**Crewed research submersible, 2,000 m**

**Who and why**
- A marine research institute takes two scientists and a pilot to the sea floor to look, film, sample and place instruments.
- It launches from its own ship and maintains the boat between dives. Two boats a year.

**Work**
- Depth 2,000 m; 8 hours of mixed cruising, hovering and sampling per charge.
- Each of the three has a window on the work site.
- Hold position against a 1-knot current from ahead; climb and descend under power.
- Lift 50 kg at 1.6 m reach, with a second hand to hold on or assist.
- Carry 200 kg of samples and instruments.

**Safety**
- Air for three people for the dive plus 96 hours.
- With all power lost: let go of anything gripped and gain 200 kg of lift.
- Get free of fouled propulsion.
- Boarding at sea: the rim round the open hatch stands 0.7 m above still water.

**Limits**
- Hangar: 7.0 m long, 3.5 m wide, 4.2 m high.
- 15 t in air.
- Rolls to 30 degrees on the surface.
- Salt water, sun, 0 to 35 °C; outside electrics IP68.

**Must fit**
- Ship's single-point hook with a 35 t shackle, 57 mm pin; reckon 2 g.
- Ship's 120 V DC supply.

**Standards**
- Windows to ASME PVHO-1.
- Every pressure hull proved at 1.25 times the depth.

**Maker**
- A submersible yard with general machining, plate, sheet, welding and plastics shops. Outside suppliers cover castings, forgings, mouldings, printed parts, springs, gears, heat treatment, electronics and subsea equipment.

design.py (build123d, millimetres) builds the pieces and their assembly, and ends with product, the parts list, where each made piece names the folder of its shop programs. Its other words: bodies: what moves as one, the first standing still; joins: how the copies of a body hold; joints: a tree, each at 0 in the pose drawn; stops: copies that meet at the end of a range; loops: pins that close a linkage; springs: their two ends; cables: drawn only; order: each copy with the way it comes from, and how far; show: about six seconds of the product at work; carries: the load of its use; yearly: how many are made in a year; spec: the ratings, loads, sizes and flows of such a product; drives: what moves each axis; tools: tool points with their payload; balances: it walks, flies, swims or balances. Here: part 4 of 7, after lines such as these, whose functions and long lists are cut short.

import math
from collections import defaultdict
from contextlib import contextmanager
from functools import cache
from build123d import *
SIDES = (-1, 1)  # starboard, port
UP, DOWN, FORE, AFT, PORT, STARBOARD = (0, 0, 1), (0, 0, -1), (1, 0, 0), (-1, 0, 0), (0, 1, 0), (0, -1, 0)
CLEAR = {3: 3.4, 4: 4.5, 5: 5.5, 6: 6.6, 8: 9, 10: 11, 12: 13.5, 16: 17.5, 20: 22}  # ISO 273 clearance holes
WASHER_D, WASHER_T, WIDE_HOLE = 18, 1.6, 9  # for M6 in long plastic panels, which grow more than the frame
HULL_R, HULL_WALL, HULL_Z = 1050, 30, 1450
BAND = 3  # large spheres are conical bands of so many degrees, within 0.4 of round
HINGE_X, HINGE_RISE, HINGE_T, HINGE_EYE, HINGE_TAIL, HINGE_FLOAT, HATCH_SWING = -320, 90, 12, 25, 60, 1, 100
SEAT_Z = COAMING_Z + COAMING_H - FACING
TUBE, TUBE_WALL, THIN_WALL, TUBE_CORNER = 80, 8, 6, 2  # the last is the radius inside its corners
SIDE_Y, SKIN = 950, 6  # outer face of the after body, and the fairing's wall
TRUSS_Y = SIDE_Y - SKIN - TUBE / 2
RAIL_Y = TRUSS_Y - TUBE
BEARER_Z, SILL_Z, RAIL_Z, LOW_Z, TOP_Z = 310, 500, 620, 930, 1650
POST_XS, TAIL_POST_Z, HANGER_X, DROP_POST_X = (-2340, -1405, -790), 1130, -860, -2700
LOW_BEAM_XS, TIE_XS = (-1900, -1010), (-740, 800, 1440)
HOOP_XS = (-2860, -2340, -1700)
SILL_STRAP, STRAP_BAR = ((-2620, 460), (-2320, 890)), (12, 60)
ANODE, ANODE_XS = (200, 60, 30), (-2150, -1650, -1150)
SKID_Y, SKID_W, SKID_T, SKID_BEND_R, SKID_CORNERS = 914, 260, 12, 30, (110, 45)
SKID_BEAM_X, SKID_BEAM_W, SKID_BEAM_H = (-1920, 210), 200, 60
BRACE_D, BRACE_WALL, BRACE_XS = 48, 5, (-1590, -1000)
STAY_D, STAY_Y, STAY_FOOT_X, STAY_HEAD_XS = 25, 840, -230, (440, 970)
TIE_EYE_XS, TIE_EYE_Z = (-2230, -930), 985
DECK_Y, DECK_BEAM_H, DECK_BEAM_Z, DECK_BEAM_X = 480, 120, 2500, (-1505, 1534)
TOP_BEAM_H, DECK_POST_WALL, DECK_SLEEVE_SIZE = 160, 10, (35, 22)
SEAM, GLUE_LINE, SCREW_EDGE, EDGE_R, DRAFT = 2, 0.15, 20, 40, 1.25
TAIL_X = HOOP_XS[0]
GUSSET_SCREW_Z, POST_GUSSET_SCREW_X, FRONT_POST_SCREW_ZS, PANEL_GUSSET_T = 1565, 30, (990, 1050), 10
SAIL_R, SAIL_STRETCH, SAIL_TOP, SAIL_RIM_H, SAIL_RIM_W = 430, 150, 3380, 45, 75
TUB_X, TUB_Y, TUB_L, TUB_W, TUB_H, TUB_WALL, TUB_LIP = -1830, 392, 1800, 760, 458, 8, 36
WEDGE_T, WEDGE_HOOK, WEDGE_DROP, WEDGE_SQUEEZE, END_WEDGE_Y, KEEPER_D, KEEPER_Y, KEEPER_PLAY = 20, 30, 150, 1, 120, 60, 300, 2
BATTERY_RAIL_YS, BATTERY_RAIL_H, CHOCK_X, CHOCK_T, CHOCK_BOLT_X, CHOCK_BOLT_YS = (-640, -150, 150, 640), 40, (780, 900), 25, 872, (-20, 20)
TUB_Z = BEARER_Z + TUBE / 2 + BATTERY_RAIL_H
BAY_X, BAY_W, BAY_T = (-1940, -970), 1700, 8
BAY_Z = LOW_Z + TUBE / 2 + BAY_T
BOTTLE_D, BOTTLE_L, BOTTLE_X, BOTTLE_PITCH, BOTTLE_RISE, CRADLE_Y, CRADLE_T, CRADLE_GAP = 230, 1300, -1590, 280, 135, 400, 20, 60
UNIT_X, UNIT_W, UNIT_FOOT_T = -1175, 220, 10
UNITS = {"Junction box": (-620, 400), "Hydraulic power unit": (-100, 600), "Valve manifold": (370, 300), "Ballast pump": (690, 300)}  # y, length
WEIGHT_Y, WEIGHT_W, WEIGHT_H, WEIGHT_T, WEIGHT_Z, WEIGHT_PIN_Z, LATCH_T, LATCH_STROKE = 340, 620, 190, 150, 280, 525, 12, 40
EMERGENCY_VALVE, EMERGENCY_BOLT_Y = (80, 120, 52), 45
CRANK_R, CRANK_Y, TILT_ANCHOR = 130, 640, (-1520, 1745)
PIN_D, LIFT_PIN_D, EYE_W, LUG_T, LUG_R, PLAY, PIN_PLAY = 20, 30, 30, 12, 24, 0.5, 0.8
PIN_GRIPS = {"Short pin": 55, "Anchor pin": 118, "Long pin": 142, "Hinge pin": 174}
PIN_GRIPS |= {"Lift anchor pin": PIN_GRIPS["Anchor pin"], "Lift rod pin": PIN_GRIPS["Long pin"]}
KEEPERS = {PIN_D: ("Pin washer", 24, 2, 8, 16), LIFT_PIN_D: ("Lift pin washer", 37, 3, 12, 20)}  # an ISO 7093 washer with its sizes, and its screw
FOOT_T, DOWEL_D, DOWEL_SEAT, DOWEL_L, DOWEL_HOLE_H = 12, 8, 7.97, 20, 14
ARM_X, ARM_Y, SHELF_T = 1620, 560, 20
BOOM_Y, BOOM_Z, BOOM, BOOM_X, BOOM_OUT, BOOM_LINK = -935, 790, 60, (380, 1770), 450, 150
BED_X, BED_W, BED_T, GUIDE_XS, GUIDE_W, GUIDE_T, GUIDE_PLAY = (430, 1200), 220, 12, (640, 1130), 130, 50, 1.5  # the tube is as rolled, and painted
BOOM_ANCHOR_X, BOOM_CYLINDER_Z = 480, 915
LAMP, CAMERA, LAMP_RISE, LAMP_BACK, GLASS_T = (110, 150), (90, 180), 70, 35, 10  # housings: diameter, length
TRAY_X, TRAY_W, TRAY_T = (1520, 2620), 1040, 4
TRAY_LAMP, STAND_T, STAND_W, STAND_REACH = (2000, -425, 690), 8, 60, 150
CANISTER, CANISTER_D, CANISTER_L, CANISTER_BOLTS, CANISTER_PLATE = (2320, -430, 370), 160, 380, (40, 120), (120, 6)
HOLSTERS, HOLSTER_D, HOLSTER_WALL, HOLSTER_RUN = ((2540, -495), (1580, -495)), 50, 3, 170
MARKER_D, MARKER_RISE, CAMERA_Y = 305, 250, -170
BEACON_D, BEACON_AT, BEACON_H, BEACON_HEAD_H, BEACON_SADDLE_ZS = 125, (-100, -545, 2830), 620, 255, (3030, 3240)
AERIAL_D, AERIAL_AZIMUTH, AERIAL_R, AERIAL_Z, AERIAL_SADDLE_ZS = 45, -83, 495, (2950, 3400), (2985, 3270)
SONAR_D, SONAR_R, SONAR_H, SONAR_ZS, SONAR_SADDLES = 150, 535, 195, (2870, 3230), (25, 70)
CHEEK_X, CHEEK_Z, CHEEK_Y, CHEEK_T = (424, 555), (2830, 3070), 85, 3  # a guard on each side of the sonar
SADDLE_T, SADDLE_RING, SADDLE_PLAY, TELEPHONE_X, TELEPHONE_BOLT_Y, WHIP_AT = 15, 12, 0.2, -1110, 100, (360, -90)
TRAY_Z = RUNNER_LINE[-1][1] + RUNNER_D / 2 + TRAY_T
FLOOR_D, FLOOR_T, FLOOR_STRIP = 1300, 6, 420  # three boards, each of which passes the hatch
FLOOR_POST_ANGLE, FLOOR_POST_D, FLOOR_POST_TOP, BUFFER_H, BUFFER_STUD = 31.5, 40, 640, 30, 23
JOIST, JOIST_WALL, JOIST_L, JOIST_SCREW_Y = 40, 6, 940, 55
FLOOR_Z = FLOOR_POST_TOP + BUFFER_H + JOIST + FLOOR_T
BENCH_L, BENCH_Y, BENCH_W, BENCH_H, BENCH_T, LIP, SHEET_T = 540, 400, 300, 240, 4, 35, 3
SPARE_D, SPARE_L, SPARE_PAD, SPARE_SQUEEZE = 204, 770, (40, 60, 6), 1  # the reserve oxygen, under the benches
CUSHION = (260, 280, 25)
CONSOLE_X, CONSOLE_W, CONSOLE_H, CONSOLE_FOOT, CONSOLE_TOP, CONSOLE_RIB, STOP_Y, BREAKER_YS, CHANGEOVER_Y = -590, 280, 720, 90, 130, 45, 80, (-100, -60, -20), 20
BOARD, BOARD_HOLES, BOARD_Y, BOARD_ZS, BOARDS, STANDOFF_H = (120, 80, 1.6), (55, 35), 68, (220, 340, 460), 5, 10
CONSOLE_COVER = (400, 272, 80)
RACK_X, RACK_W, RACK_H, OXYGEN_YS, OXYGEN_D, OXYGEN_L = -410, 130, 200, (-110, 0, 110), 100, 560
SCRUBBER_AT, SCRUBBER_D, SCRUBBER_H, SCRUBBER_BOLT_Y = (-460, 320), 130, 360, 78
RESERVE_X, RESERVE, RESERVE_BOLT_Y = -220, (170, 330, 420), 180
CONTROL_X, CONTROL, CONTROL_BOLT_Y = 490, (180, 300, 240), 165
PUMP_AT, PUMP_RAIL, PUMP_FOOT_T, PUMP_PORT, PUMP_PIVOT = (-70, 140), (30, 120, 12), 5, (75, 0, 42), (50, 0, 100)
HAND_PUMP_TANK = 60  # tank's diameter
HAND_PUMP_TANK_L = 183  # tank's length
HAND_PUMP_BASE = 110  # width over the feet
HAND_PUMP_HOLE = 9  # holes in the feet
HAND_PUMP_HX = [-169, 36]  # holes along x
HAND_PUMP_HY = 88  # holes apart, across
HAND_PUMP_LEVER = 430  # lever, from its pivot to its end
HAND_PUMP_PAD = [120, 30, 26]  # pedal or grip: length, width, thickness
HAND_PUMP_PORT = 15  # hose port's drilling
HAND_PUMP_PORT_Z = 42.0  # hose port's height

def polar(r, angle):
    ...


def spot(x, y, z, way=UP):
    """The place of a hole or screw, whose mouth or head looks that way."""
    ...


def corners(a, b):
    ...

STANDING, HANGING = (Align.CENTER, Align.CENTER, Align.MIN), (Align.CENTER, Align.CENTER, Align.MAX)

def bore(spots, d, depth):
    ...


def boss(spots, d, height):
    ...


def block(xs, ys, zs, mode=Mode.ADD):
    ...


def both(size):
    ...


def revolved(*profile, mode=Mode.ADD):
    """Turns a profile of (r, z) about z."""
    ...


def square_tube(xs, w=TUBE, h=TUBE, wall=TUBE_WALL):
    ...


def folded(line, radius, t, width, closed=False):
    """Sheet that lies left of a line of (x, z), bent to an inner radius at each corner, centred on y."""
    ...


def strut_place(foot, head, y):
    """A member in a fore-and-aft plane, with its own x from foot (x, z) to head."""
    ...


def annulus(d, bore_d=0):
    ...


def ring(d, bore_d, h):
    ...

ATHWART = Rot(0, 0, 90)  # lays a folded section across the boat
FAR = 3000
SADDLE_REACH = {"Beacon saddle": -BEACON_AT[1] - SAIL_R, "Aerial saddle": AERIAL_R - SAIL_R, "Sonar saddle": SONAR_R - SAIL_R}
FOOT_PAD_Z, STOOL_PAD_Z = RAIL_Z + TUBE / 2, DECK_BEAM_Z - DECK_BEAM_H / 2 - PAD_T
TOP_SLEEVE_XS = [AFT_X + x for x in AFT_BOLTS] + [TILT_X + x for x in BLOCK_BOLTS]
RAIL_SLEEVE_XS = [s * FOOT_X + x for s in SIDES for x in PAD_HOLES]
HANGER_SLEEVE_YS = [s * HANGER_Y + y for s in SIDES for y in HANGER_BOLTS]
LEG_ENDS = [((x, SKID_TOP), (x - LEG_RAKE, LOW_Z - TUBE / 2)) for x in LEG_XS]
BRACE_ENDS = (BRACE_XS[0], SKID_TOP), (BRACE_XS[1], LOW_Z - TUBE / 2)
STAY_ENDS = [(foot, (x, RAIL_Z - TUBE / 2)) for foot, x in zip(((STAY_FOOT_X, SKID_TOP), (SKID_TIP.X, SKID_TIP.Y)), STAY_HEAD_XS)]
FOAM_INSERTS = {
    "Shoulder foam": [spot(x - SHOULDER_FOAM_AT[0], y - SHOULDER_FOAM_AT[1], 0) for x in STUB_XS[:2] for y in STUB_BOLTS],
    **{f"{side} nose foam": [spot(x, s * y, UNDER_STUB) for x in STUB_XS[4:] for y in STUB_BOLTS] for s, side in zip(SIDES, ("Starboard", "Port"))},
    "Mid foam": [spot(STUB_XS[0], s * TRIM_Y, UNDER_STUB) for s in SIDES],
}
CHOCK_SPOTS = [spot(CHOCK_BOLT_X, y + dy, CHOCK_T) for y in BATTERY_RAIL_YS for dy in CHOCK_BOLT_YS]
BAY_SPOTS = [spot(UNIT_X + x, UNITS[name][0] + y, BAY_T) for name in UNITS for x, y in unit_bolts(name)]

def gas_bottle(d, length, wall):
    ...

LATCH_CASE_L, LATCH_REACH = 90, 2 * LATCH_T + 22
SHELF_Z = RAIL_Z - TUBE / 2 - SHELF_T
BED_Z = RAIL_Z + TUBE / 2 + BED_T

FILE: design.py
STAND_H = TRAY_LAMP[2] - LAMP_RISE - TRAY_Z
STAND_LINE = [(30, STAND_H), (-STAND_REACH, STAND_H), (-STAND_REACH, 0)]


def make_lamp_stand():
    with BuildPart() as part:
        folded(STAND_LINE, 2 * STAND_T, STAND_T, STAND_W)
        bore([spot(0, 0, STAND_H)], CLEAR[8], STAND_T)
    return part.part


CANISTER_FACE = TRAY_W / 2 - CANISTER_PLATE[1] + CANISTER[1]
CANISTER_TAPS = [spot(x, -CANISTER_FACE, 0, STARBOARD) for x in CANISTER_BOLTS]


def make_canister_plate():
    """Its own y is upright, from the canister's axis."""
    drop = CANISTER[2] - TRAY_Z
    with BuildPart() as part:
        block([sum(CANISTER_BOLTS) / 2 + x for x in both(CANISTER_PLATE[0])], (-drop, 20), (0, CANISTER_PLATE[1]))
        bore([spot(x, 0, CANISTER_PLATE[1]) for x in CANISTER_BOLTS], CLEAR[8], CANISTER_PLATE[1])
    return part.part


def make_sample_canister():
    with BuildPart() as part:
        boss([spot(-CANISTER_L / 2, 0, 0, FORE)], CANISTER_D - 16, CANISTER_L)
        boss([spot(s * CANISTER_L / 2, 0, 0, (-s, 0, 0)) for s in SIDES], CANISTER_D, 30)
        block((CANISTER_BOLTS[0] - 15, CANISTER_BOLTS[1] + 15), (-CANISTER_FACE, 0), both(30))
        bore(CANISTER_TAPS, 8, 16)
    return part.part


HOLSTER_ENDS = (0, 0), (HOLSTER_RUN, HOLSTER_RUN)
HOLSTER_L = math.dist(*HOLSTER_ENDS)


def make_holster():
    with BuildPart() as part:
        extrude(Plane.YZ.offset(-HOLSTER_D) * annulus(HOLSTER_D, HOLSTER_D - 2 * HOLSTER_WALL), HOLSTER_D + HOLSTER_L)
        split(bisect_by=Plane((0, 0, 0), z_dir=(1, 0, 1)))
    return part.part


def make_push_core():
    r = HOLSTER_D / 2 - HOLSTER_WALL - 0.2
    with BuildPart() as part:
        revolved((r - 2, -200), (r, -200), (r, 0), (HOLSTER_D / 2 + 3, 0), (HOLSTER_D / 2 + 3, 42), (HOLSTER_D / 2 - 3, 48), (0, 48), (0, 0), (r - 2, 0))
    return part.part


# Instruments on the sail
def saddle(name, d, neck, flat=False):
    """About the instrument, with its foot on the sail toward -x. A set screw in front clamps the instrument."""
    reach, r = SADDLE_REACH[name], d / 2 + SADDLE_RING
    with BuildPart() as part:
        with BuildSketch():
            with Locations((-(reach + 10 * (not flat)) / 2, 0)):
                Rectangle(reach + 10 * (not flat), neck)
            Circle(r)
            Circle(d / 2 + SADDLE_PLAY, mode=Mode.SUBTRACT)
            if not flat:
                with Locations((-reach - SAIL_R, 0)):
                    Circle(SAIL_R, mode=Mode.SUBTRACT)
        extrude(amount=SADDLE_T)
        bore([spot(-reach - 1, 0, SADDLE_T / 2, AFT)], 6, 19)
        bore([spot(r, 0, SADDLE_T / 2, FORE)], 6, SADDLE_RING + 1)
    return part.part


def make_beacon_saddle():
    return saddle("Beacon saddle", BEACON_D, 70, flat=True)


def make_aerial_saddle():
    return saddle("Aerial saddle", AERIAL_D, 30)


def make_sonar_saddle():
    with BuildPart() as part:
        add(saddle("Sonar saddle", SONAR_D, 70))
        block(both(FAR), both(2 * CHEEK_Y), (0, SADDLE_T), Mode.INTERSECT)
        bore([spot(0, s * CHEEK_Y, SADDLE_T / 2, (0, s, 0)) for s in SIDES], 6, SADDLE_RING)
    return part.part


CHEEK_SCREW_ZS = [SONAR_ZS[0] + z + SADDLE_T / 2 for z in SONAR_SADDLES]


def make_sonar_cheek():
    """Its own y is the boat's z."""
    with BuildPart() as part:
        with BuildSketch():
            with Locations((sum(CHEEK_X) / 2, sum(CHEEK_Z) / 2)):
                RectangleRounded(CHEEK_X[1] - CHEEK_X[0], CHEEK_Z[1] - CHEEK_Z[0], 10)
        extrude(amount=CHEEK_T)
        bore([spot(SONAR_R, z, CHEEK_T) for z in CHEEK_SCREW_ZS], CLEAR[6], CHEEK_T)
    return part.part


def make_beacon():
    r = BEACON_D / 2
    with BuildPart() as part:
        revolved((0, 0), (r - 8, 0), (r, 8), (r, BEACON_H), (0, BEACON_H))
    return part.part


def make_beacon_head():
    r = BEACON_D / 2 - 6
    with BuildPart() as part:
        revolved((0, 0), (r, 0), (r, 0.4 * BEACON_HEAD_H), (32, 0.42 * BEACON_HEAD_H), (32, BEACON_HEAD_H - 8), (24, BEACON_HEAD_H), (0, BEACON_HEAD_H))
    return part.part


def make_radio_beacon():
    r, h = AERIAL_D / 2, AERIAL_Z[1] - AERIAL_Z[0]
    with BuildPart() as part:
        revolved((0, 0), (r - 3, 0), (r, 3), (r, h - 40), (r - 6, h - 34), (r - 6, h), (6, h + 10), (4, h + 70), (0, h + 70))
    return part.part


def sail_can(rim):
    r = SONAR_D / 2
    with BuildPart() as part:
        revolved((0, 0), (r - 5, 0), (r, 5), (r, SONAR_H - rim), (r - rim, SONAR_H), (0, SONAR_H))
    return part.part


def make_scanning_sonar():
    return sail_can(6)


def make_strobe():
    return sail_can(12)


def make_whip_aerial():
    with BuildPart() as part:
        revolved((0, -18), (4, -18), (4, 0), (13, 0), (13, 35), (5, 50), (3, 140), (0, 140))
    return part.part


def make_telephone_transducer():
    with BuildPart() as part:
        revolved((0, 0), (TELEPHONE_BOLT_Y + 12, 0), (TELEPHONE_BOLT_Y + 12, 6), (60, 6), (60, 130), (90, 145), (90, 230), (80, 268), (50, 292), (0, 300))
        bore([spot(0, s * TELEPHONE_BOLT_Y, 6) for s in SIDES], CLEAR[6], 6)
    return part.part


# Cabin. The floor stands on rubber, since the sphere shrinks at depth.
FLOOR_POST_R, FLOOR_POST_DROP = polar((HULL_R - HULL_WALL) * math.cos(math.radians(BAND / 2)) - 0.2, FLOOR_POST_ANGLE)[::-1]
FLOOR_POST_XY = polar(FLOOR_POST_R, 45)[0]
FLOOR_POST_H = FLOOR_POST_TOP - HULL_Z + FLOOR_POST_DROP


def make_floor_post():
    """Sawn to the slope of the hull, which rises toward its +x."""
    with BuildPart() as part:
        boss([spot(0, 0, -FLOOR_POST_D)], FLOOR_POST_D, FLOOR_POST_D + FLOOR_POST_H)
        split(bisect_by=Plane(Rot(0, -FLOOR_POST_ANGLE, 0)))
        bore([spot(0, 0, FLOOR_POST_H)], 8, BUFFER_STUD + 4)
    return part.part


def make_rubber_mount():
    with BuildPart() as part:
        revolved((0, -BUFFER_STUD), (4, -BUFFER_STUD), (4, 0), (FLOOR_POST_D / 2, 0), (FLOOR_POST_D / 2, BUFFER_H), (4, BUFFER_H), (4, BUFFER_H - 10), (0, BUFFER_H - 10))
    return part.part


def make_floor_joist():
    with BuildPart() as part:
        square_tube(both(JOIST_L), JOIST, JOIST, JOIST_WALL)
        bore([spot(s * FLOOR_POST_XY, 0, JOIST / 2) for s in SIDES], CLEAR[8], JOIST)
        bore([spot(s * JOIST_SCREW_Y, 0, JOIST / 2) for s in SIDES], 6, JOIST_WALL)
    return part.part


RACK_L = 2 * OXYGEN_YS[-1] + OXYGEN_D + 20
BENCH_SCREWS = corners(BENCH_L / 2 + LIP / 2 + 3, (BENCH_W + SPARE_D) / 4)
SPARE_Z = SPARE_PAD[2] - SPARE_SQUEEZE + SPARE_D / 2
CONSOLE_SCREWS = [(CONSOLE_FOOT - 25, s * (CONSOLE_W / 2 - 30)) for s in SIDES]
RACK_SCREWS = [(s * (RACK_L / 2 + LIP / 2 + 3), RACK_W / 2 - 30) for s in SIDES]
CONSOLE_PLACE, RACK_PLACE, PUMP_PLACE = Pos(CONSOLE_X, 0, FLOOR_Z), Pos(RACK_X, 0, FLOOR_Z) * ATHWART, Pos(*PUMP_AT, FLOOR_Z + PUMP_RAIL[2]) * ATHWART


def floor_board(ys, taps, holes, d):
    with BuildPart() as part:
        with BuildSketch():
            Circle(FLOOR_D / 2)
            with Locations((0, sum(ys) / 2)):
                Rectangle(FLOOR_D + 10, ys[1] - ys[0], mode=Mode.INTERSECT)
        extrude(amount=FLOOR_T)
        bore([spot(x, y, FLOOR_T) for x, y in taps], 6, FLOOR_T)
        bore([spot(x, y, FLOOR_T) for x, y in holes], CLEAR[d], FLOOR_T)
    return part.part


def make_middle_floor_board():
    taps = [(place * Pos(x, y)).position for place, screws in ((CONSOLE_PLACE, CONSOLE_SCREWS), (RACK_PLACE, RACK_SCREWS)) for x, y in screws]
    return floor_board(both(FLOOR_STRIP), [(p.X, p.Y) for p in taps] + [(x, s * y) for x, y in ((RESERVE_X, RESERVE_BOLT_Y), (CONTROL_X, CONTROL_BOLT_Y)) for s in SIDES], corners(FLOOR_POST_XY, JOIST_SCREW_Y), 6)


def make_side_floor_board():
    taps = [(x, BENCH_Y + y) for x, y in BENCH_SCREWS] + [(SCRUBBER_AT[0], SCRUBBER_AT[1] + s * SCRUBBER_BOLT_Y) for s in SIDES]
    return floor_board((FLOOR_STRIP / 2 + SEAM, 1.5 * FLOOR_STRIP), taps, [(s * FLOOR_POST_XY, FLOOR_POST_XY) for s in SIDES], 8)


def hat_line(length, height, t):
    """For folded(): a top between two legs, each with a lip on the floor."""
    x = length / 2 - t
    return [(-x - t - LIP, 0), (-x, 0), (-x, height - t), (x, height - t), (x, 0), (x + t + LIP, 0)]


BENCH_LINE, RACK_LINE = hat_line(BENCH_L, BENCH_H, BENCH_T), hat_line(RACK_L, RACK_H, SHEET_T)
CONSOLE_LINE = [(CONSOLE_TOP, CONSOLE_H), (0, CONSOLE_H), (0, 0), (CONSOLE_FOOT, 0)]
BOARD_PLACES = [Plane((SHEET_T + STANDOFF_H, s * BOARD_Y, z), x_dir=PORT, z_dir=FORE).location for z in BOARD_ZS for s in SIDES][:BOARDS]
STOP_SPOT = spot(CONSOLE_TOP / 2 + 10, STOP_Y, CONSOLE_H)
BREAKER_SPOTS = [spot(CONSOLE_TOP / 2 + 10, y, CONSOLE_H) for y in BREAKER_YS]
CHANGEOVER_SPOT = spot(CONSOLE_TOP / 2 + 10, CHANGEOVER_Y, CONSOLE_H)
CONSOLE_COVER_LINE, CONSOLE_COVER_SCREWS = hat_line(*CONSOLE_COVER[::2], SHEET_T), corners(CONSOLE_COVER[0] / 2 + LIP / 2 + 3, CONSOLE_COVER[1] / 2 - 30)
CONSOLE_COVER_PLACE = Pos(SHEET_T, 0, BOARD_ZS[1]) * Rot(0, 90, 0)


def make_bench():
    """The arches in its legs hold an oxygen bottle down on two rubber pads."""
    with BuildPart() as part:
        folded(BENCH_LINE, BENCH_T, BENCH_T, BENCH_W)
        with BuildSketch(Plane.YZ):
            SlotCenterToCenter(2 * SPARE_Z, SPARE_D, rotation=90)
        extrude(amount=BENCH_L, both=True, mode=Mode.SUBTRACT)
        bore([spot(x, y, BENCH_T) for x, y in BENCH_SCREWS], CLEAR[6], BENCH_T)
    return part.part


def make_reserve_oxygen_bottle():
    return gas_bottle(SPARE_D, SPARE_L, 5)


def make_bottle_pad():
    with BuildPart() as part:
        Box(*SPARE_PAD, align=STANDING)
    return part.part


def make_cushion():
    with BuildPart() as part:
        Box(*CUSHION, align=STANDING)
        fillet(part.edges().filter_by(Axis.Z), 30)
    return part.part


def make_console():
    with BuildPart() as part:
        folded(CONSOLE_LINE, SHEET_T, SHEET_T, CONSOLE_W)
        bore([spot(x, y, SHEET_T) for x, y in CONSOLE_SCREWS], CLEAR[6], SHEET_T)
        bore([place * spot(x, y, -STANDOFF_H) for place in BOARD_PLACES for x, y in corners(*BOARD_HOLES)], 3, SHEET_T)
        bore([STOP_SPOT], 22.3, SHEET_T)
        bore([CONSOLE_COVER_PLACE * Pos(x, y) for x, y in CONSOLE_COVER_SCREWS], 3, SHEET_T)
        bore([*BREAKER_SPOTS, CHANGEOVER_SPOT], 12.2, SHEET_T)
    return part.part


def make_console_rib():
    """Welded inside each edge of the console; its own y is upright."""
    back, foot, top = SHEET_T, SHEET_T, CONSOLE_H - SHEET_T
    with BuildPart() as part:
        with BuildSketch() as outline:
            Polygon((back, foot), (CONSOLE_FOOT, foot), (CONSOLE_RIB, CONSOLE_TOP), (CONSOLE_RIB, top), (back, top), align=None)
            chamfer(outline.vertices().group_by(Axis.X)[0], 2 * SHEET_T)
        extrude(amount=SHEET_T)
    return part.part


def make_console_cover():
    """Keeps hands, drips and oxygen bottles off the boards; their cables come in at its sides."""
    with BuildPart() as part:
        folded(CONSOLE_COVER_LINE, SHEET_T, SHEET_T, CONSOLE_COVER[1])
        bore([spot(x, y, SHEET_T) for x, y in CONSOLE_COVER_SCREWS], CLEAR[3], SHEET_T)
    return part.part


def make_pump_rail():
    """Welded on the floor, under two feet of the hand pump."""
    with BuildPart() as part:
        Box(*PUMP_RAIL, align=STANDING)
        bore([spot(0, y, PUMP_RAIL[2]) for y in both(HAND_PUMP_HY)], 8, PUMP_RAIL[2])
    return part.part


def make_hand_pump_body():
    with BuildPart() as pump:
        with Locations(Location((0, 0, HAND_PUMP_PORT_Z), (0, 90, 0))):
            Cylinder(HAND_PUMP_TANK / 2, HAND_PUMP_TANK_L, align=(Align.CENTER, Align.CENTER, Align.MAX))  # oil tank
        with Locations((-HAND_PUMP_TANK_L, 0, HAND_PUMP_PORT_Z)):
            Box(8, HAND_PUMP_TANK + 8, HAND_PUMP_TANK + 8, align=(Align.MAX, Align.CENTER, Align.CENTER))  # end cap
        fillet(pump.edges().filter_by(Axis.X), 12)
        with Locations((0, 0, 4)):
            Box(70, 0.75 * HAND_PUMP_TANK, HAND_PUMP_TANK + 10, align=(Align.MIN, Align.CENTER, Align.MIN))  # pump block
        chamfer(pump.faces().sort_by(Axis.X)[-1].edges(), 3)
        with Locations((50, 0, HAND_PUMP_TANK + 10)):
            Box(16, 10, 38, align=(Align.CENTER, Align.CENTER, Align.MIN))  # lug of the lever
        with Locations((18, 0, HAND_PUMP_TANK + 10)):
            Cylinder(13, 10, align=(Align.CENTER, Align.CENTER, Align.MIN))  # plunger's gland
            Cylinder(7, 22, align=(Align.CENTER, Align.CENTER, Align.MIN))  # plunger, pushed in
        with Locations((HAND_PUMP_HX[0], -HAND_PUMP_HY / 2, 0), (HAND_PUMP_HX[0], HAND_PUMP_HY / 2, 0)):
            Box(HAND_PUMP_HX[1] - HAND_PUMP_HX[0], 22, 5, align=(Align.MIN, Align.CENTER, Align.MIN))  # runners, from foot to foot
        for x in (14 - HAND_PUMP_TANK_L, 36):  # posts under tank and block
            with Locations((x, 0, 0)):
                Box(26, HAND_PUMP_BASE, 5, align=(Align.CENTER, Align.CENTER, Align.MIN))
                Box(6, 0.7 * HAND_PUMP_TANK, HAND_PUMP_PORT_Z, align=(Align.CENTER, Align.CENTER, Align.MIN))
        for x in HAND_PUMP_HX:  # feet
            with Locations((x, 0, 0)):
                Box(26, HAND_PUMP_BASE, 5, align=(Align.CENTER, Align.CENTER, Align.MIN))
            with Locations((x, -HAND_PUMP_HY / 2, 0), (x, HAND_PUMP_HY / 2, 0)):
                Cylinder(HAND_PUMP_HOLE / 2, 20, mode=Mode.SUBTRACT)
        with Locations(Location((35, -0.375 * HAND_PUMP_TANK, HAND_PUMP_PORT_Z), (90, 0, 0))):
            Cylinder(6, 12, align=(Align.CENTER, Align.CENTER, Align.MIN))
        with Locations(Location((35, -0.375 * HAND_PUMP_TANK - 8, HAND_PUMP_PORT_Z), (90, 0, 0))):
            Cylinder(13, 14, align=(Align.CENTER, Align.CENTER, Align.MIN))  # release valve's knob
        with Locations(Location((70, 0, HAND_PUMP_PORT_Z), (0, 90, 0))):
            Cylinder(14, 5, align=(Align.CENTER, Align.CENTER, Align.MIN))
            Cylinder(HAND_PUMP_PORT / 2, 36, mode=Mode.SUBTRACT)  # hose port
        with Locations(Location((50, 0, HAND_PUMP_TANK + 40), (90, 0, 0))):
            Cylinder(5.1, 30, mode=Mode.SUBTRACT)
    return pump.part


def make_hand_pump_lever():
    long, wide, thick = HAND_PUMP_PAD
    with BuildPart() as lever:
        for y in (-1, 1):  # cheeks on both sides of the lug
            with Locations((58, y * 8, 0)):
                Box(88, 5, 16, align=(Align.MAX, Align.CENTER, Align.CENTER))
        with Locations((-20, 0, 0)):
            Box(HAND_PUMP_LEVER - 70 - long / 2, 22, 16, align=(Align.MAX, Align.CENTER, Align.CENTER))
        with BuildSketch(Plane.XY.offset(8 - thick / 2 - 2 * (thick > 16))):
            with Locations((50 - HAND_PUMP_LEVER + long / 2, 0)):
                RectangleRounded(long, wide, 8)
        extrude(amount=thick)  # pedal or grip
        with Locations(Location((50, 0, 0), (90, 0, 0)), Location((18, 0, 0), (90, 0, 0))):
            Cylinder(5, 25)  # pins in the lug and over the plunger
    return lever.part.moved(Location((0, 0, HAND_PUMP_TANK + 40)))


def make_valve_driver_board():
    with BuildPart() as part:
        Box(*BOARD, align=STANDING)
        bore([spot(x, y, BOARD[2]) for x, y in corners(*BOARD_HOLES)], 3.2, BOARD[2])
    return part.part


def make_standoff():
    with BuildPart() as part:
        with BuildSketch():
            RegularPolygon(5.5 / 2, 6, major_radius=False)
        extrude(amount=STANDOFF_H)
        boss([spot(0, 0, 0, DOWN)], 3, 6)
        bore([spot(0, 0, STANDOFF_H)], 3, 7)
    return part.part


def make_stop_button():
    with BuildPart() as part:
        revolved((0, -47), (11, -47), (11, 0), (14.75, 0), (14.75, 11), (9, 11), (9, 20), (20, 20), (20, 30), (16, 36), (9, 39), (0, 39))
    return part.part


def make_stop_button_nut():
    return ring(29, 22, 6)


def make_circuit_breaker():
    with BuildPart() as part:
        block(both(45), both(19), (-SHEET_T - 45, -SHEET_T))
        revolved((0, -SHEET_T), (6, -SHEET_T), (6, 9), (4, 9), (4, 18), (0, 18))
    return part.part


def make_changeover_switch():
    with BuildPart() as part:
        block(both(45), both(22), (-SHEET_T - 30, -SHEET_T))
        revolved((0, -SHEET_T), (6, -SHEET_T), (6, 9), (2, 9), (3, 26), (0, 26))
    return part.part


def make_circuit_breaker_nut():
    return nut(12, 14, 3)


def make_oxygen_rack():
    with BuildPart() as part:
        folded(RACK_LINE, SHEET_T, SHEET_T, RACK_W)
        bore([spot(y, 0, RACK_H) for y in OXYGEN_YS], OXYGEN_D + 0.6, SHEET_T)
        bore([spot(x, y, SHEET_T) for x, y in RACK_SCREWS], CLEAR[6], SHEET_T)
    return part.part


def make_oxygen_bottle():
    return gas_bottle(OXYGEN_D, OXYGEN_L, 4)

def make_scrubber():
    r = SCRUBBER_D / 2
    with BuildPart() as part:
        with BuildSketch():
            SlotOverall(2 * SCRUBBER_BOLT_Y + 24, 40, rotation=90)
        extrude(amount=SHEET_T)
        revolved((0, 0), (r, 0), (r, SCRUBBER_H - 60), (r - 15, SCRUBBER_H - 50), (r - 15, SCRUBBER_H), (r - 20, SCRUBBER_H), (r - 20, SCRUBBER_H - 20), (0, SCRUBBER_H - 20))
        bore([spot(0, s * SCRUBBER_BOLT_Y, SHEET_T) for s in SIDES], CLEAR[6], SHEET_T)
    return part.part


def make_reserve_battery():
    with BuildPart() as part:
        Box(*RESERVE, align=STANDING)
        block(both(60), both(2 * RESERVE_BOLT_Y + 24), (0, SHEET_T))
        boss([spot(0, s * RESERVE[1] / 3, RESERVE[2]) for s in SIDES], 16, 12)
        bore([spot(0, s * RESERVE_BOLT_Y, SHEET_T) for s in SIDES], CLEAR[6], SHEET_T)
    return part.part


def make_control_box():
    """A desk with two joysticks and a stop button, and a screen behind them that faces aft."""
    length, width, height = CONTROL
    with BuildPart() as part:
        with BuildSketch(Plane.XZ):
            Polygon((-length / 2, 0), (length / 2, 0), (length / 2, height), (length / 4, height), (0, height * 0.6), (-length / 2, height * 0.6), align=None)
        extrude(amount=width / 2, both=True)
        block(both(60), both(2 * CONTROL_BOLT_Y + 24), (0, SHEET_T))
        boss([spot(-length / 4, s * width / 3, height * 0.6) for s in SIDES], 20, 70)
        boss([spot(-length / 4, 0, height * 0.6)], 40, 30)
        bore([spot(0, s * CONTROL_BOLT_Y, SHEET_T) for s in SIDES], CLEAR[6], SHEET_T)
    return part.part


# Screws and nuts, all in A4-80 stainless
CAP_HEADS, BUTTON_HEADS = {3: 5.5, 4: 7, 5: 8.5, 6: 10, 8: 13, 10: 16, 12: 18}, {6: (10.5, 3.3), 8: (14, 4.4)}
HEXAGONS = {6: (10, 4, 5.2), 8: (13, 5.3, 6.8), 12: (18, 7.5, 10.8), 16: (24, 10, 14.8), 20: (30, 12.5, 18)}  # across flats, bolt's head, nut
KEYS = {3: 2.5, 4: 3, 5: 4, 6: 5, 8: 6, 10: 8, 12: 10}


def hexagon(across, z, height, mode=Mode.ADD):
    with BuildSketch(Plane.XY.offset(z)) as plan:
        RegularPolygon(across / 2, 6, major_radius=False)
    extrude(plan.sketch, height, mode=mode)


def shank(d, length):
    return [(0, -length), (d / 2 - d / 10, -length), (d / 2, d / 10 - length), (d / 2, 0)]


def make_cap_screw(d, length):
    r = CAP_HEADS[d] / 2
    with BuildPart() as part:
        revolved(*shank(d, length), (r, 0), (r, 0.9 * d), (r - d / 10, d), (0, d))
        hexagon(KEYS[d], d, -0.55 * d, Mode.SUBTRACT)
    return part.part


def make_button_screw(d, length, z=0):
    """z: the thickness of a captive washer."""
    (across, h), washer = BUTTON_HEADS[d], [(WASHER_D / 2, 0), (WASHER_D / 2, z)] if z else []
    with BuildPart() as part:
        revolved(*shank(d, length), *washer, (across / 2, z), (across / 2, z + 0.15 * h), (0.42 * across, z + 0.6 * h), (0.25 * across, z + h), (0, z + h))
        hexagon(KEYS[d] - 1, z + h, -0.6 * h, Mode.SUBTRACT)
    return part.part


def make_panel_screw(d, length):
    return make_button_screw(d, length, WASHER_T)


def make_hexagon_bolt(d, length):
    with BuildPart() as part:
        revolved(*shank(d, length), (0, 0))
        hexagon(HEXAGONS[d][0], 0, HEXAGONS[d][1])
    return part.part


def make_set_screw(d, length):
    with BuildPart() as part:
        revolved(*shank(d, length), (0, 0))
        hexagon(d / 2, 0, -d / 2, Mode.SUBTRACT)
    return part.part


def nut(d, across, height):
    with BuildPart() as part:
        hexagon(across, 0, height)
        bore([spot(0, 0, height)], d, height)
    return part.part


def make_nut(d):
    return nut(d, HEXAGONS[d][0], HEXAGONS[d][2])


def make_thin_nut(d):
    return nut(d, HEXAGONS[d][0], d / 2)


def make_washer_nut(d):
    with BuildPart() as part:
        extrude(annulus(WASHER_D, d), WASHER_T)
        add(make_nut(d))
    return part.part


def make_washer(d):
    return ring(2 * d, d + 0.5, d / 5)


# Where each copy stands, what holds it and how it comes in. The sections below are the order of assembly.
PLACES, BODIES, JOINS, STEPS, FASTENERS = defaultdict(list), defaultdict(list, boat=[]), [], [[]], {"Nut M8": "ISO4032 M8", "Thin nut M16": "ISO4035 M16", "Washer M10": "ISO7089 M10"}
CLEAR_OFF = 7000
HULL = Pos(0, 0, HULL_Z)
FLIP, ABOUT_FACE, ONTO_X = Rot(180, 0, 0), Rot(0, 0, 180), Rot(0, 90, 0)
SIDE_NAMES = {-1: "starboard", 1: "port"}


def numbers(vector):
    return [round(v, 4) + 0.0 for v in vector]


def heading(place, own=UP):
    """A direction of a placed piece, in the boat's frame."""
    return (place * Pos(own)).position - place.position


def copy(name, place, body=None, **joins):
    PLACES[name].append(place)
    label = f"{name}-{len(PLACES[name])}"
    if body:
        BODIES[body].append(label)
    for how, others in joins.items():
        JOINS.extend([label, other, how] for other in ([others] if isinstance(others, str) else others))
    return label


def step(copies, way=UP, travel=CLEAR_OFF, path=None, **more):
    route = {"path": [numbers(move) for move in path]} if path else {"from": numbers(Vector(way).normalized()), "travel": travel}
    STEPS[-1].append({"put": copies, **(route if STEPS[-1] else {}), **more})
    return copies


def put(name, place, way=UP, body=None, path=None, travel=CLEAR_OFF, turn=None, **joins):
    return step([copy(name, place, body, **joins)], way, travel, path, **({"turn": turn} if turn else {}))[0]


@contextmanager
def group(name, way=UP, **route):
    """What is put together on the bench and then comes in as one."""
    STEPS.append([])
    yield
    steps = STEPS.pop()
    STEPS[-1].append({"group": name, "steps": steps})
    step([f"@{name}"], way, **route)


def fasten(name, spots, body=None, then=None, spare=8):
    """Screws or nuts, each from the way that its spot looks; then(point) gives the rest of its way out."""
    ways = defaultdict(list)
    for place in spots:
        label, way = copy(name, place, body), heading(place)
        lift = way * (int(name.split("x")[-1]) + spare if name[-1].isdigit() and "x" in name[-5:] else 20)
        if then:
            step([label], path=[lift, *then(place.position + lift)])
        else:
            ways[tuple(numbers(way)), lift.length].append(label)
    for (way, travel), labels in ways.items():
        step(labels, way, round(travel))


def screws(kind, d, length, spots, body=None, then=None, spare=8):
    name = f"{kind} M{d}x{length}"
    FASTENERS[name] = {"Cap screw": "ISO4762", "Button screw": "ISO7380", "Hexagon bolt": "ISO4017", "Set screw": "ISO4026"}[kind] + f" M{d}x{length} with nylon patch lock"
    fasten(name, spots, body, then, spare)


def nuts(name, spots, grip):
    """On the far side of screws that pass through that much."""
    fasten(name, [place * spot(0, 0, -grip, DOWN) for place in spots])


def outboard(point):
    return [(0, math.copysign(CLEAR_OFF, point.Y), 0)]


def ahead(point):
    return [(CLEAR_OFF, 0, 0)]


def through_sail(point):
    return [(-point.X / 4, -point.Y / 4, 0), (0, 0, CLEAR_OFF)]


def along(y, z):
    return Pos(0, y, z) * Rot(180 * (y < 0), 0, 0)


def upright(x, y):
    return Pos(x, y, 0) * Rot(0, -90, 0) * Rot(180 * (y < 0), 0, 0)


def athwart(x, z):
    return Pos(x, 0, z) * ATHWART


def stand(at, x_dir, y_dir, t):
    """A plate of thickness t, centred on a point, with its own x and y that way."""
    return Plane(at, x_dir=x_dir, z_dir=Vector(x_dir).cross(Vector(y_dir))).location * Pos(0, 0, -t / 2)


def cheek(y, t):
    """A plate beside a link, with its own y along the link's z."""
    return stand((0, y, 0), FORE, UP, t)


def handed(s):
    return Rot(0, 0, 90 - 90 * s)


def set_sleeves(name, tube, spots):
    """Each through a tube, from the face where its spot lies."""
    step([copy(name, place * FLIP, weld=tube) for place in spots], heading(spots[0]), DECK_BEAM_H + 10)


def set_dowels(spots, body, plates):
    """Flush with their spots, through the plates that they are pressed into."""
    for place, plate in zip(spots, plates):
        put("Dowel pin", place * FLIP, heading(place), body, travel=2 * DOWEL_L, press=plate)


def set_pin(name, place, body=None, d=PIN_D):
    """Through a joint about the place's y; a washer and a screw keep it."""
    head = place * spot(0, PIN_GRIPS[name] / 2, 0, PORT)
    foot = head * spot(0, 0, -PIN_GRIPS[name] - PIN_PLAY, DOWN)
    label = put(name, head, heading(head), body, travel=PIN_GRIPS[name] + 10)
    washer, _, t, screw, length = KEEPERS[d]
    put(washer, foot, heading(foot), body, travel=20)
    screws("Cap screw", screw, length, [foot * Pos(0, 0, t)], body)
    return label


def set_spacers(name, place, way, body=None):
    for s in SIDES:
        put(name, place * spot(0, s * (EYE_W + PLAY) / 2, 0, (0, s, 0)), way, body, travel=100)


def set_cylinder(name, size, rear, front, bodies, **route):
    """Between two pins in a fore-and-aft plane. Returns the barrel's place."""
    run = front - rear
    place = Pos(rear) * Rot(0, -math.degrees(math.atan2(run.Z, run.X)), 0)
    step([copy(f"{name} barrel", place, bodies[0]), copy(f"{name} rod", place * Pos(run.length - size[3], 0, 0), bodies[1])], **route)
    return place


# 1. The frame is welded up from its skids
SKIDS, LOW_LONGERONS, POSTS, TOP_LONGERONS, HANGERS, SILLS, RAILS = {}, {}, {}, {}, {}, {}, {}
for s in SIDES:
    with group(f"{SIDE_NAMES[s]} truss", (0, s, 0)):
        SKIDS[s] = put("Skid", Pos(0, s * SKID_Y, 0))
        beam = put("Skid beam", Pos(0, s * SKID_Y, SKID_T + SKID_BEAM_H / 2), weld=SKIDS[s])
        legs = [put("Leg", strut_place(*ends, s * SKID_Y), weld=beam) for ends in LEG_ENDS]
        brace = put("Leg brace", strut_place(*BRACE_ENDS, s * (RAIL_Y + TUBE / 2 + BRACE_D / 2)), weld=beam)
        LOW_LONGERONS[s] = put("Lower longeron", along(s * TRUSS_Y, LOW_Z), weld=[*legs, brace])
        POSTS[s] = [put("Post", upright(x, s * TRUSS_Y), weld=LOW_LONGERONS[s]) for x in POST_XS]
        TOP_LONGERONS[s] = put("Upper longeron", along(s * TRUSS_Y, TOP_Z), weld=POSTS[s])
        set_sleeves("Crush sleeve", TOP_LONGERONS[s], [spot(x, s * TRUSS_Y, TOP_Z + TUBE / 2) for x in TOP_SLEEVE_XS])
        y = s * (SIDE_Y - SKIN - PANEL_GUSSET_T / 2)
        put("Tilt gusset", cheek(y, PANEL_GUSSET_T), (0, s, 0), weld=[TOP_LONGERONS[s], POSTS[s][2]])
        for k in SIDES:
            put("Post gusset", stand((POST_XS[0] + k * TUBE / 2, y, TOP_Z - TUBE / 2), (k, 0, 0), UP, PANEL_GUSSET_T), (0, s, 0), weld=[TOP_LONGERONS[s], POSTS[s][0]])
        put("Tail post", upright(TAIL_X, s * TRUSS_Y), AFT, weld=TOP_LONGERONS[s])
        HANGERS[s] = put("Hanger", upright(HANGER_X, s * TRUSS_Y), (0, s, 0), weld=LOW_LONGERONS[s])
        strap = put("Sill strap", strut_place(*SILL_STRAP, s * (RAIL_Y + TUBE / 2 + STRAP_BAR[0] / 2)), (0, s, 0), weld=LOW_LONGERONS[s])
        SILLS[s] = put("Sill", Pos(0, s * RAIL_Y, SILL_Z), (0, -s, 0), weld=[HANGERS[s], strap, legs[0], brace])
        RAILS[s] = put("Bow rail", Pos(0, s * RAIL_Y, RAIL_Z), (0, -s, 0), weld=[HANGERS[s], legs[1]])
        set_sleeves("Crush sleeve", RAILS[s], [spot(x, s * RAIL_Y, RAIL_Z + TUBE / 2) for x in RAIL_SLEEVE_XS])
        put("Skid stay", strut_place(*STAY_ENDS[0], s * STAY_Y), (0, -s, 0), weld=[beam, RAILS[s]])
        put("Nose stay", strut_place(*STAY_ENDS[1], s * STAY_Y), (0, -s, 0), weld=[SKIDS[s], RAILS[s]])
        for x in TIE_EYE_XS:
            put("Tie-down eye", stand((x, s * (SIDE_Y - SKIN), LOW_Z), (0, s, 0), UP, 20), (0, s, 0), weld=LOW_LONGERONS[s])
    if s < 0:
        TIES = [put("Rail tie", athwart(x, RAIL_Z), PORT, weld=RAILS[s]) for x in TIE_XS]
        LOW_BEAMS = [put("Cross beam", athwart(x, LOW_Z), PORT, weld=LOW_LONGERONS[s]) for x in LOW_BEAM_XS]
        TOP_BEAM = put("Top beam", athwart(POST_XS[1], TOP_Z + (TUBE - TOP_BEAM_H) / 2), PORT, weld=[TOP_LONGERONS[s], POSTS[s][1]])
        FORE_BEARER = put("Cross beam", athwart(HANGER_X, BEARER_Z), PORT, weld=HANGERS[s])
JOINS += [[a, b, "weld"] for beams, b in ((TIES, RAILS[1]), (LOW_BEAMS, LOW_LONGERONS[1]), ([TOP_BEAM], TOP_LONGERONS[1]), ([TOP_BEAM], POSTS[1][1]), ([FORE_BEARER], HANGERS[1])) for a in beams]
HANGER_SPOTS = [[spot(x + TUBE / 2, y, RAIL_Z, FORE) for y in HANGER_SLEEVE_YS] for x in TIE_XS[1:]]
for tie, spots in zip(TIES[1:], HANGER_SPOTS):
    set_sleeves("Tapped sleeve", tie, spots)
DROP_POSTS = [put("Drop post", upright(DROP_POST_X, s * RAIL_Y), DOWN, weld=SILLS[s]) for s in SIDES]
AFT_BEARER = put("Cross beam", athwart(DROP_POST_X, BEARER_Z), DOWN, weld=DROP_POSTS)
BATTERY_RAILS = [put("Battery rail", Pos(0, y, TUB_Z - BATTERY_RAIL_H / 2), AFT, weld=[AFT_BEARER, FORE_BEARER]) for y in BATTERY_RAIL_YS]
for x, beam in zip(LOW_BEAM_XS, LOW_BEAMS):
    step([copy("Battery keeper", spot(x, y + dy, LOW_Z - TUBE / 2, DOWN), weld=beam) for y, dy in corners(TUB_Y, KEEPER_Y)], DOWN, 40)
BAY = put("Bay deck", Pos(0, 0, BAY_Z - BAY_T), AFT, weld=LOW_BEAMS)
CRADLES = [Pos(BOTTLE_X, s * CRADLE_Y, BAY_Z + BOTTLE_RISE) for s in SIDES]
for place in CRADLES:
    put("Bottle cradle", place, AFT, weld=BAY)
for x in HOOP_XS:
    put("Hoop", Pos(x, 0, 0) * ATHWART, weld=TOP_LONGERONS.values())
for s in SIDES:
    post = put("Deck post", upright(POST_XS[1], s * DECK_Y), weld=TOP_BEAM)
    put("Deck beam pad", Pos(POST_XS[1], s * DECK_Y, STOOL_PAD_Z), weld=post)
TILT_REAR = Pos(TILT_ANCHOR[0], CRANK_Y, TILT_ANCHOR[1])
ANCHOR_Y, CLEVIS_Y = ((PIN_GRIPS[name] - LUG_T) / 2 for name in ("Anchor pin", "Short pin"))
for s in SIDES:
    put("Tilt anchor", TILT_REAR * cheek(s * ANCHOR_Y, LUG_T), weld=TOP_BEAM)
put("Arm shelf", Pos(ARM_X, ARM_Y, SHELF_Z), DOWN, weld=TIES[2])
CAMERA_SHELF = Pos(TIE_XS[2], CAMERA_Y, RAIL_Z + TUBE / 2) * ATHWART
put("Camera shelf", CAMERA_SHELF, weld=TIES[2])
BED = put("Boom bed", Pos(0, BOOM_Y, BED_Z - BED_T), weld=RAILS[-1])
BOOM_REAR = Pos(BOOM_ANCHOR_X, BOOM_Y, BOOM_CYLINDER_Z)
for s in SIDES:
    put("Boom anchor", BOOM_REAR * cheek(s * ANCHOR_Y, LUG_T), weld=BED)
LATCHES = {s: Pos(TIE_XS[0], s * WEIGHT_Y, WEIGHT_PIN_Z) for s in SIDES}
for s in SIDES:
    for x in both(LATCH_REACH - LATCH_T):
        put("Latch plate", LATCHES[s] * stand((x, 0, 0), PORT, UP, LATCH_T), DOWN, weld=TIES[0])
    anodes = [spot(x, s * RAIL_Y, SILL_Z - TUBE / 2) * FLIP for x in ANODE_XS]
    step([copy("Anode", place) for place in anodes], DOWN, 100)
    screws("Cap screw", 8, 20, [place * Pos(0, 0, 10) for place in anodes], then=lambda point: [(0, 0, -60), *outboard(point)])


def set_chock(s):
    place = Pos(TUB_X, 0, TUB_Z) * handed(s)
    put("Battery stop", place, AFT)
    fasten("Panel screw M6x35", [place * hole for hole in CHOCK_SPOTS])


# 2. Drop weights and their releases, and the machinery bay
set_chock(1)
EMERGENCY = Pos(TIE_XS[0], 0, RAIL_Z - TUBE / 2)
put("Emergency valve", EMERGENCY, DOWN)
screws("Cap screw", 8, 60, [EMERGENCY * spot(0, s * EMERGENCY_BOLT_Y, -EMERGENCY_VALVE[2], DOWN) for s in SIDES])
RELEASES = {s: LATCHES[s] * stand((LATCH_REACH / 2, 0, 0), PORT, UP, 0) for s in SIDES}
for s in SIDES:
    side = SIDE_NAMES[s]
    with group(f"{side} drop weight", DOWN):
        weight = put("Drop weight", stand((TIE_XS[0], s * WEIGHT_Y, WEIGHT_Z + WEIGHT_H / 2), PORT, UP, WEIGHT_T), body=f"{side} weight")
        put("Weight lug", LATCHES[s] * stand((0, 0, 0), PORT, UP, 20), body=f"{side} weight", weld=weight)
    step([copy("Release cylinder", RELEASES[s]), copy("Release pin", RELEASES[s], f"{side} release pin")], path=[(100, 0, 0), (0, 0, CLEAR_OFF)])
    screws("Cap screw", 6, 100, [RELEASES[s] * Pos(x, y, LATCH_CASE_L) for x, y in corners(24, 24)])
for name, (y, _) in UNITS.items():
    put(name, Pos(UNIT_X, y, BAY_Z))
screws("Cap screw", 8, 20, [Pos(0, 0, BAY_Z + UNIT_FOOT_T - BAY_T) * place for place in BAY_SPOTS])
BOTTLES = [spot(BOTTLE_X + s * BOTTLE_PITCH / 2, -BOTTLE_L / 2, BAY_Z + BOTTLE_RISE, PORT) for s in (1, -1)]
AIR = [put("Air bottle", place, path=[(0, 0, BOTTLE_D), (-CLEAR_OFF, 0, 0)]) for place in BOTTLES]
for k, place in enumerate(CRADLES, 1):
    put("Bottle clamp", place, path=[(0, 0, BOTTLE_D / 2), (-CLEAR_OFF, 0, 0)], clamp=AIR)
    JOINS += [[f"Bottle cradle-{k}", bottle, "clamp"] for bottle in AIR]
screws("Cap screw", 10, 180, [place * Pos(0, 0, BOTTLE_RISE) for place in CRADLES])


def hang_foam(name, place, way=DOWN, **joins):
    label = put(name, place, way, **joins)
    screws("Cap screw", 12, 40, [place * insert * Pos(0, 0, TUBE_WALL) for insert in FOAM_INSERTS[name]], then=lambda point: [(0, 0, CLEAR_OFF)])
    return label


put("Bay foam", Pos(), AFT, glue=TOP_BEAM)


# 3. The crew sphere is welded and fitted out through its hatchway, then lowered into the frame
def hatchway(point):
    """The way out of the cabin, for something whose middle is at that point."""
    return [(-point.X, -point.Y, 0), (0, 0, CLEAR_OFF)]


def upended(x, z, y, height):
    """A long piece is stood up about its aft end at (x, z) before it passes the hatchway."""
    return {"turn": {"at": [x, 0, z], "axis": STARBOARD, "angle": 90}, "path": hatchway(Vector(x + height / 2, y))}


HINGE = Pos(HINGE_X, 0, SEAT_Z + HINGE_RISE)
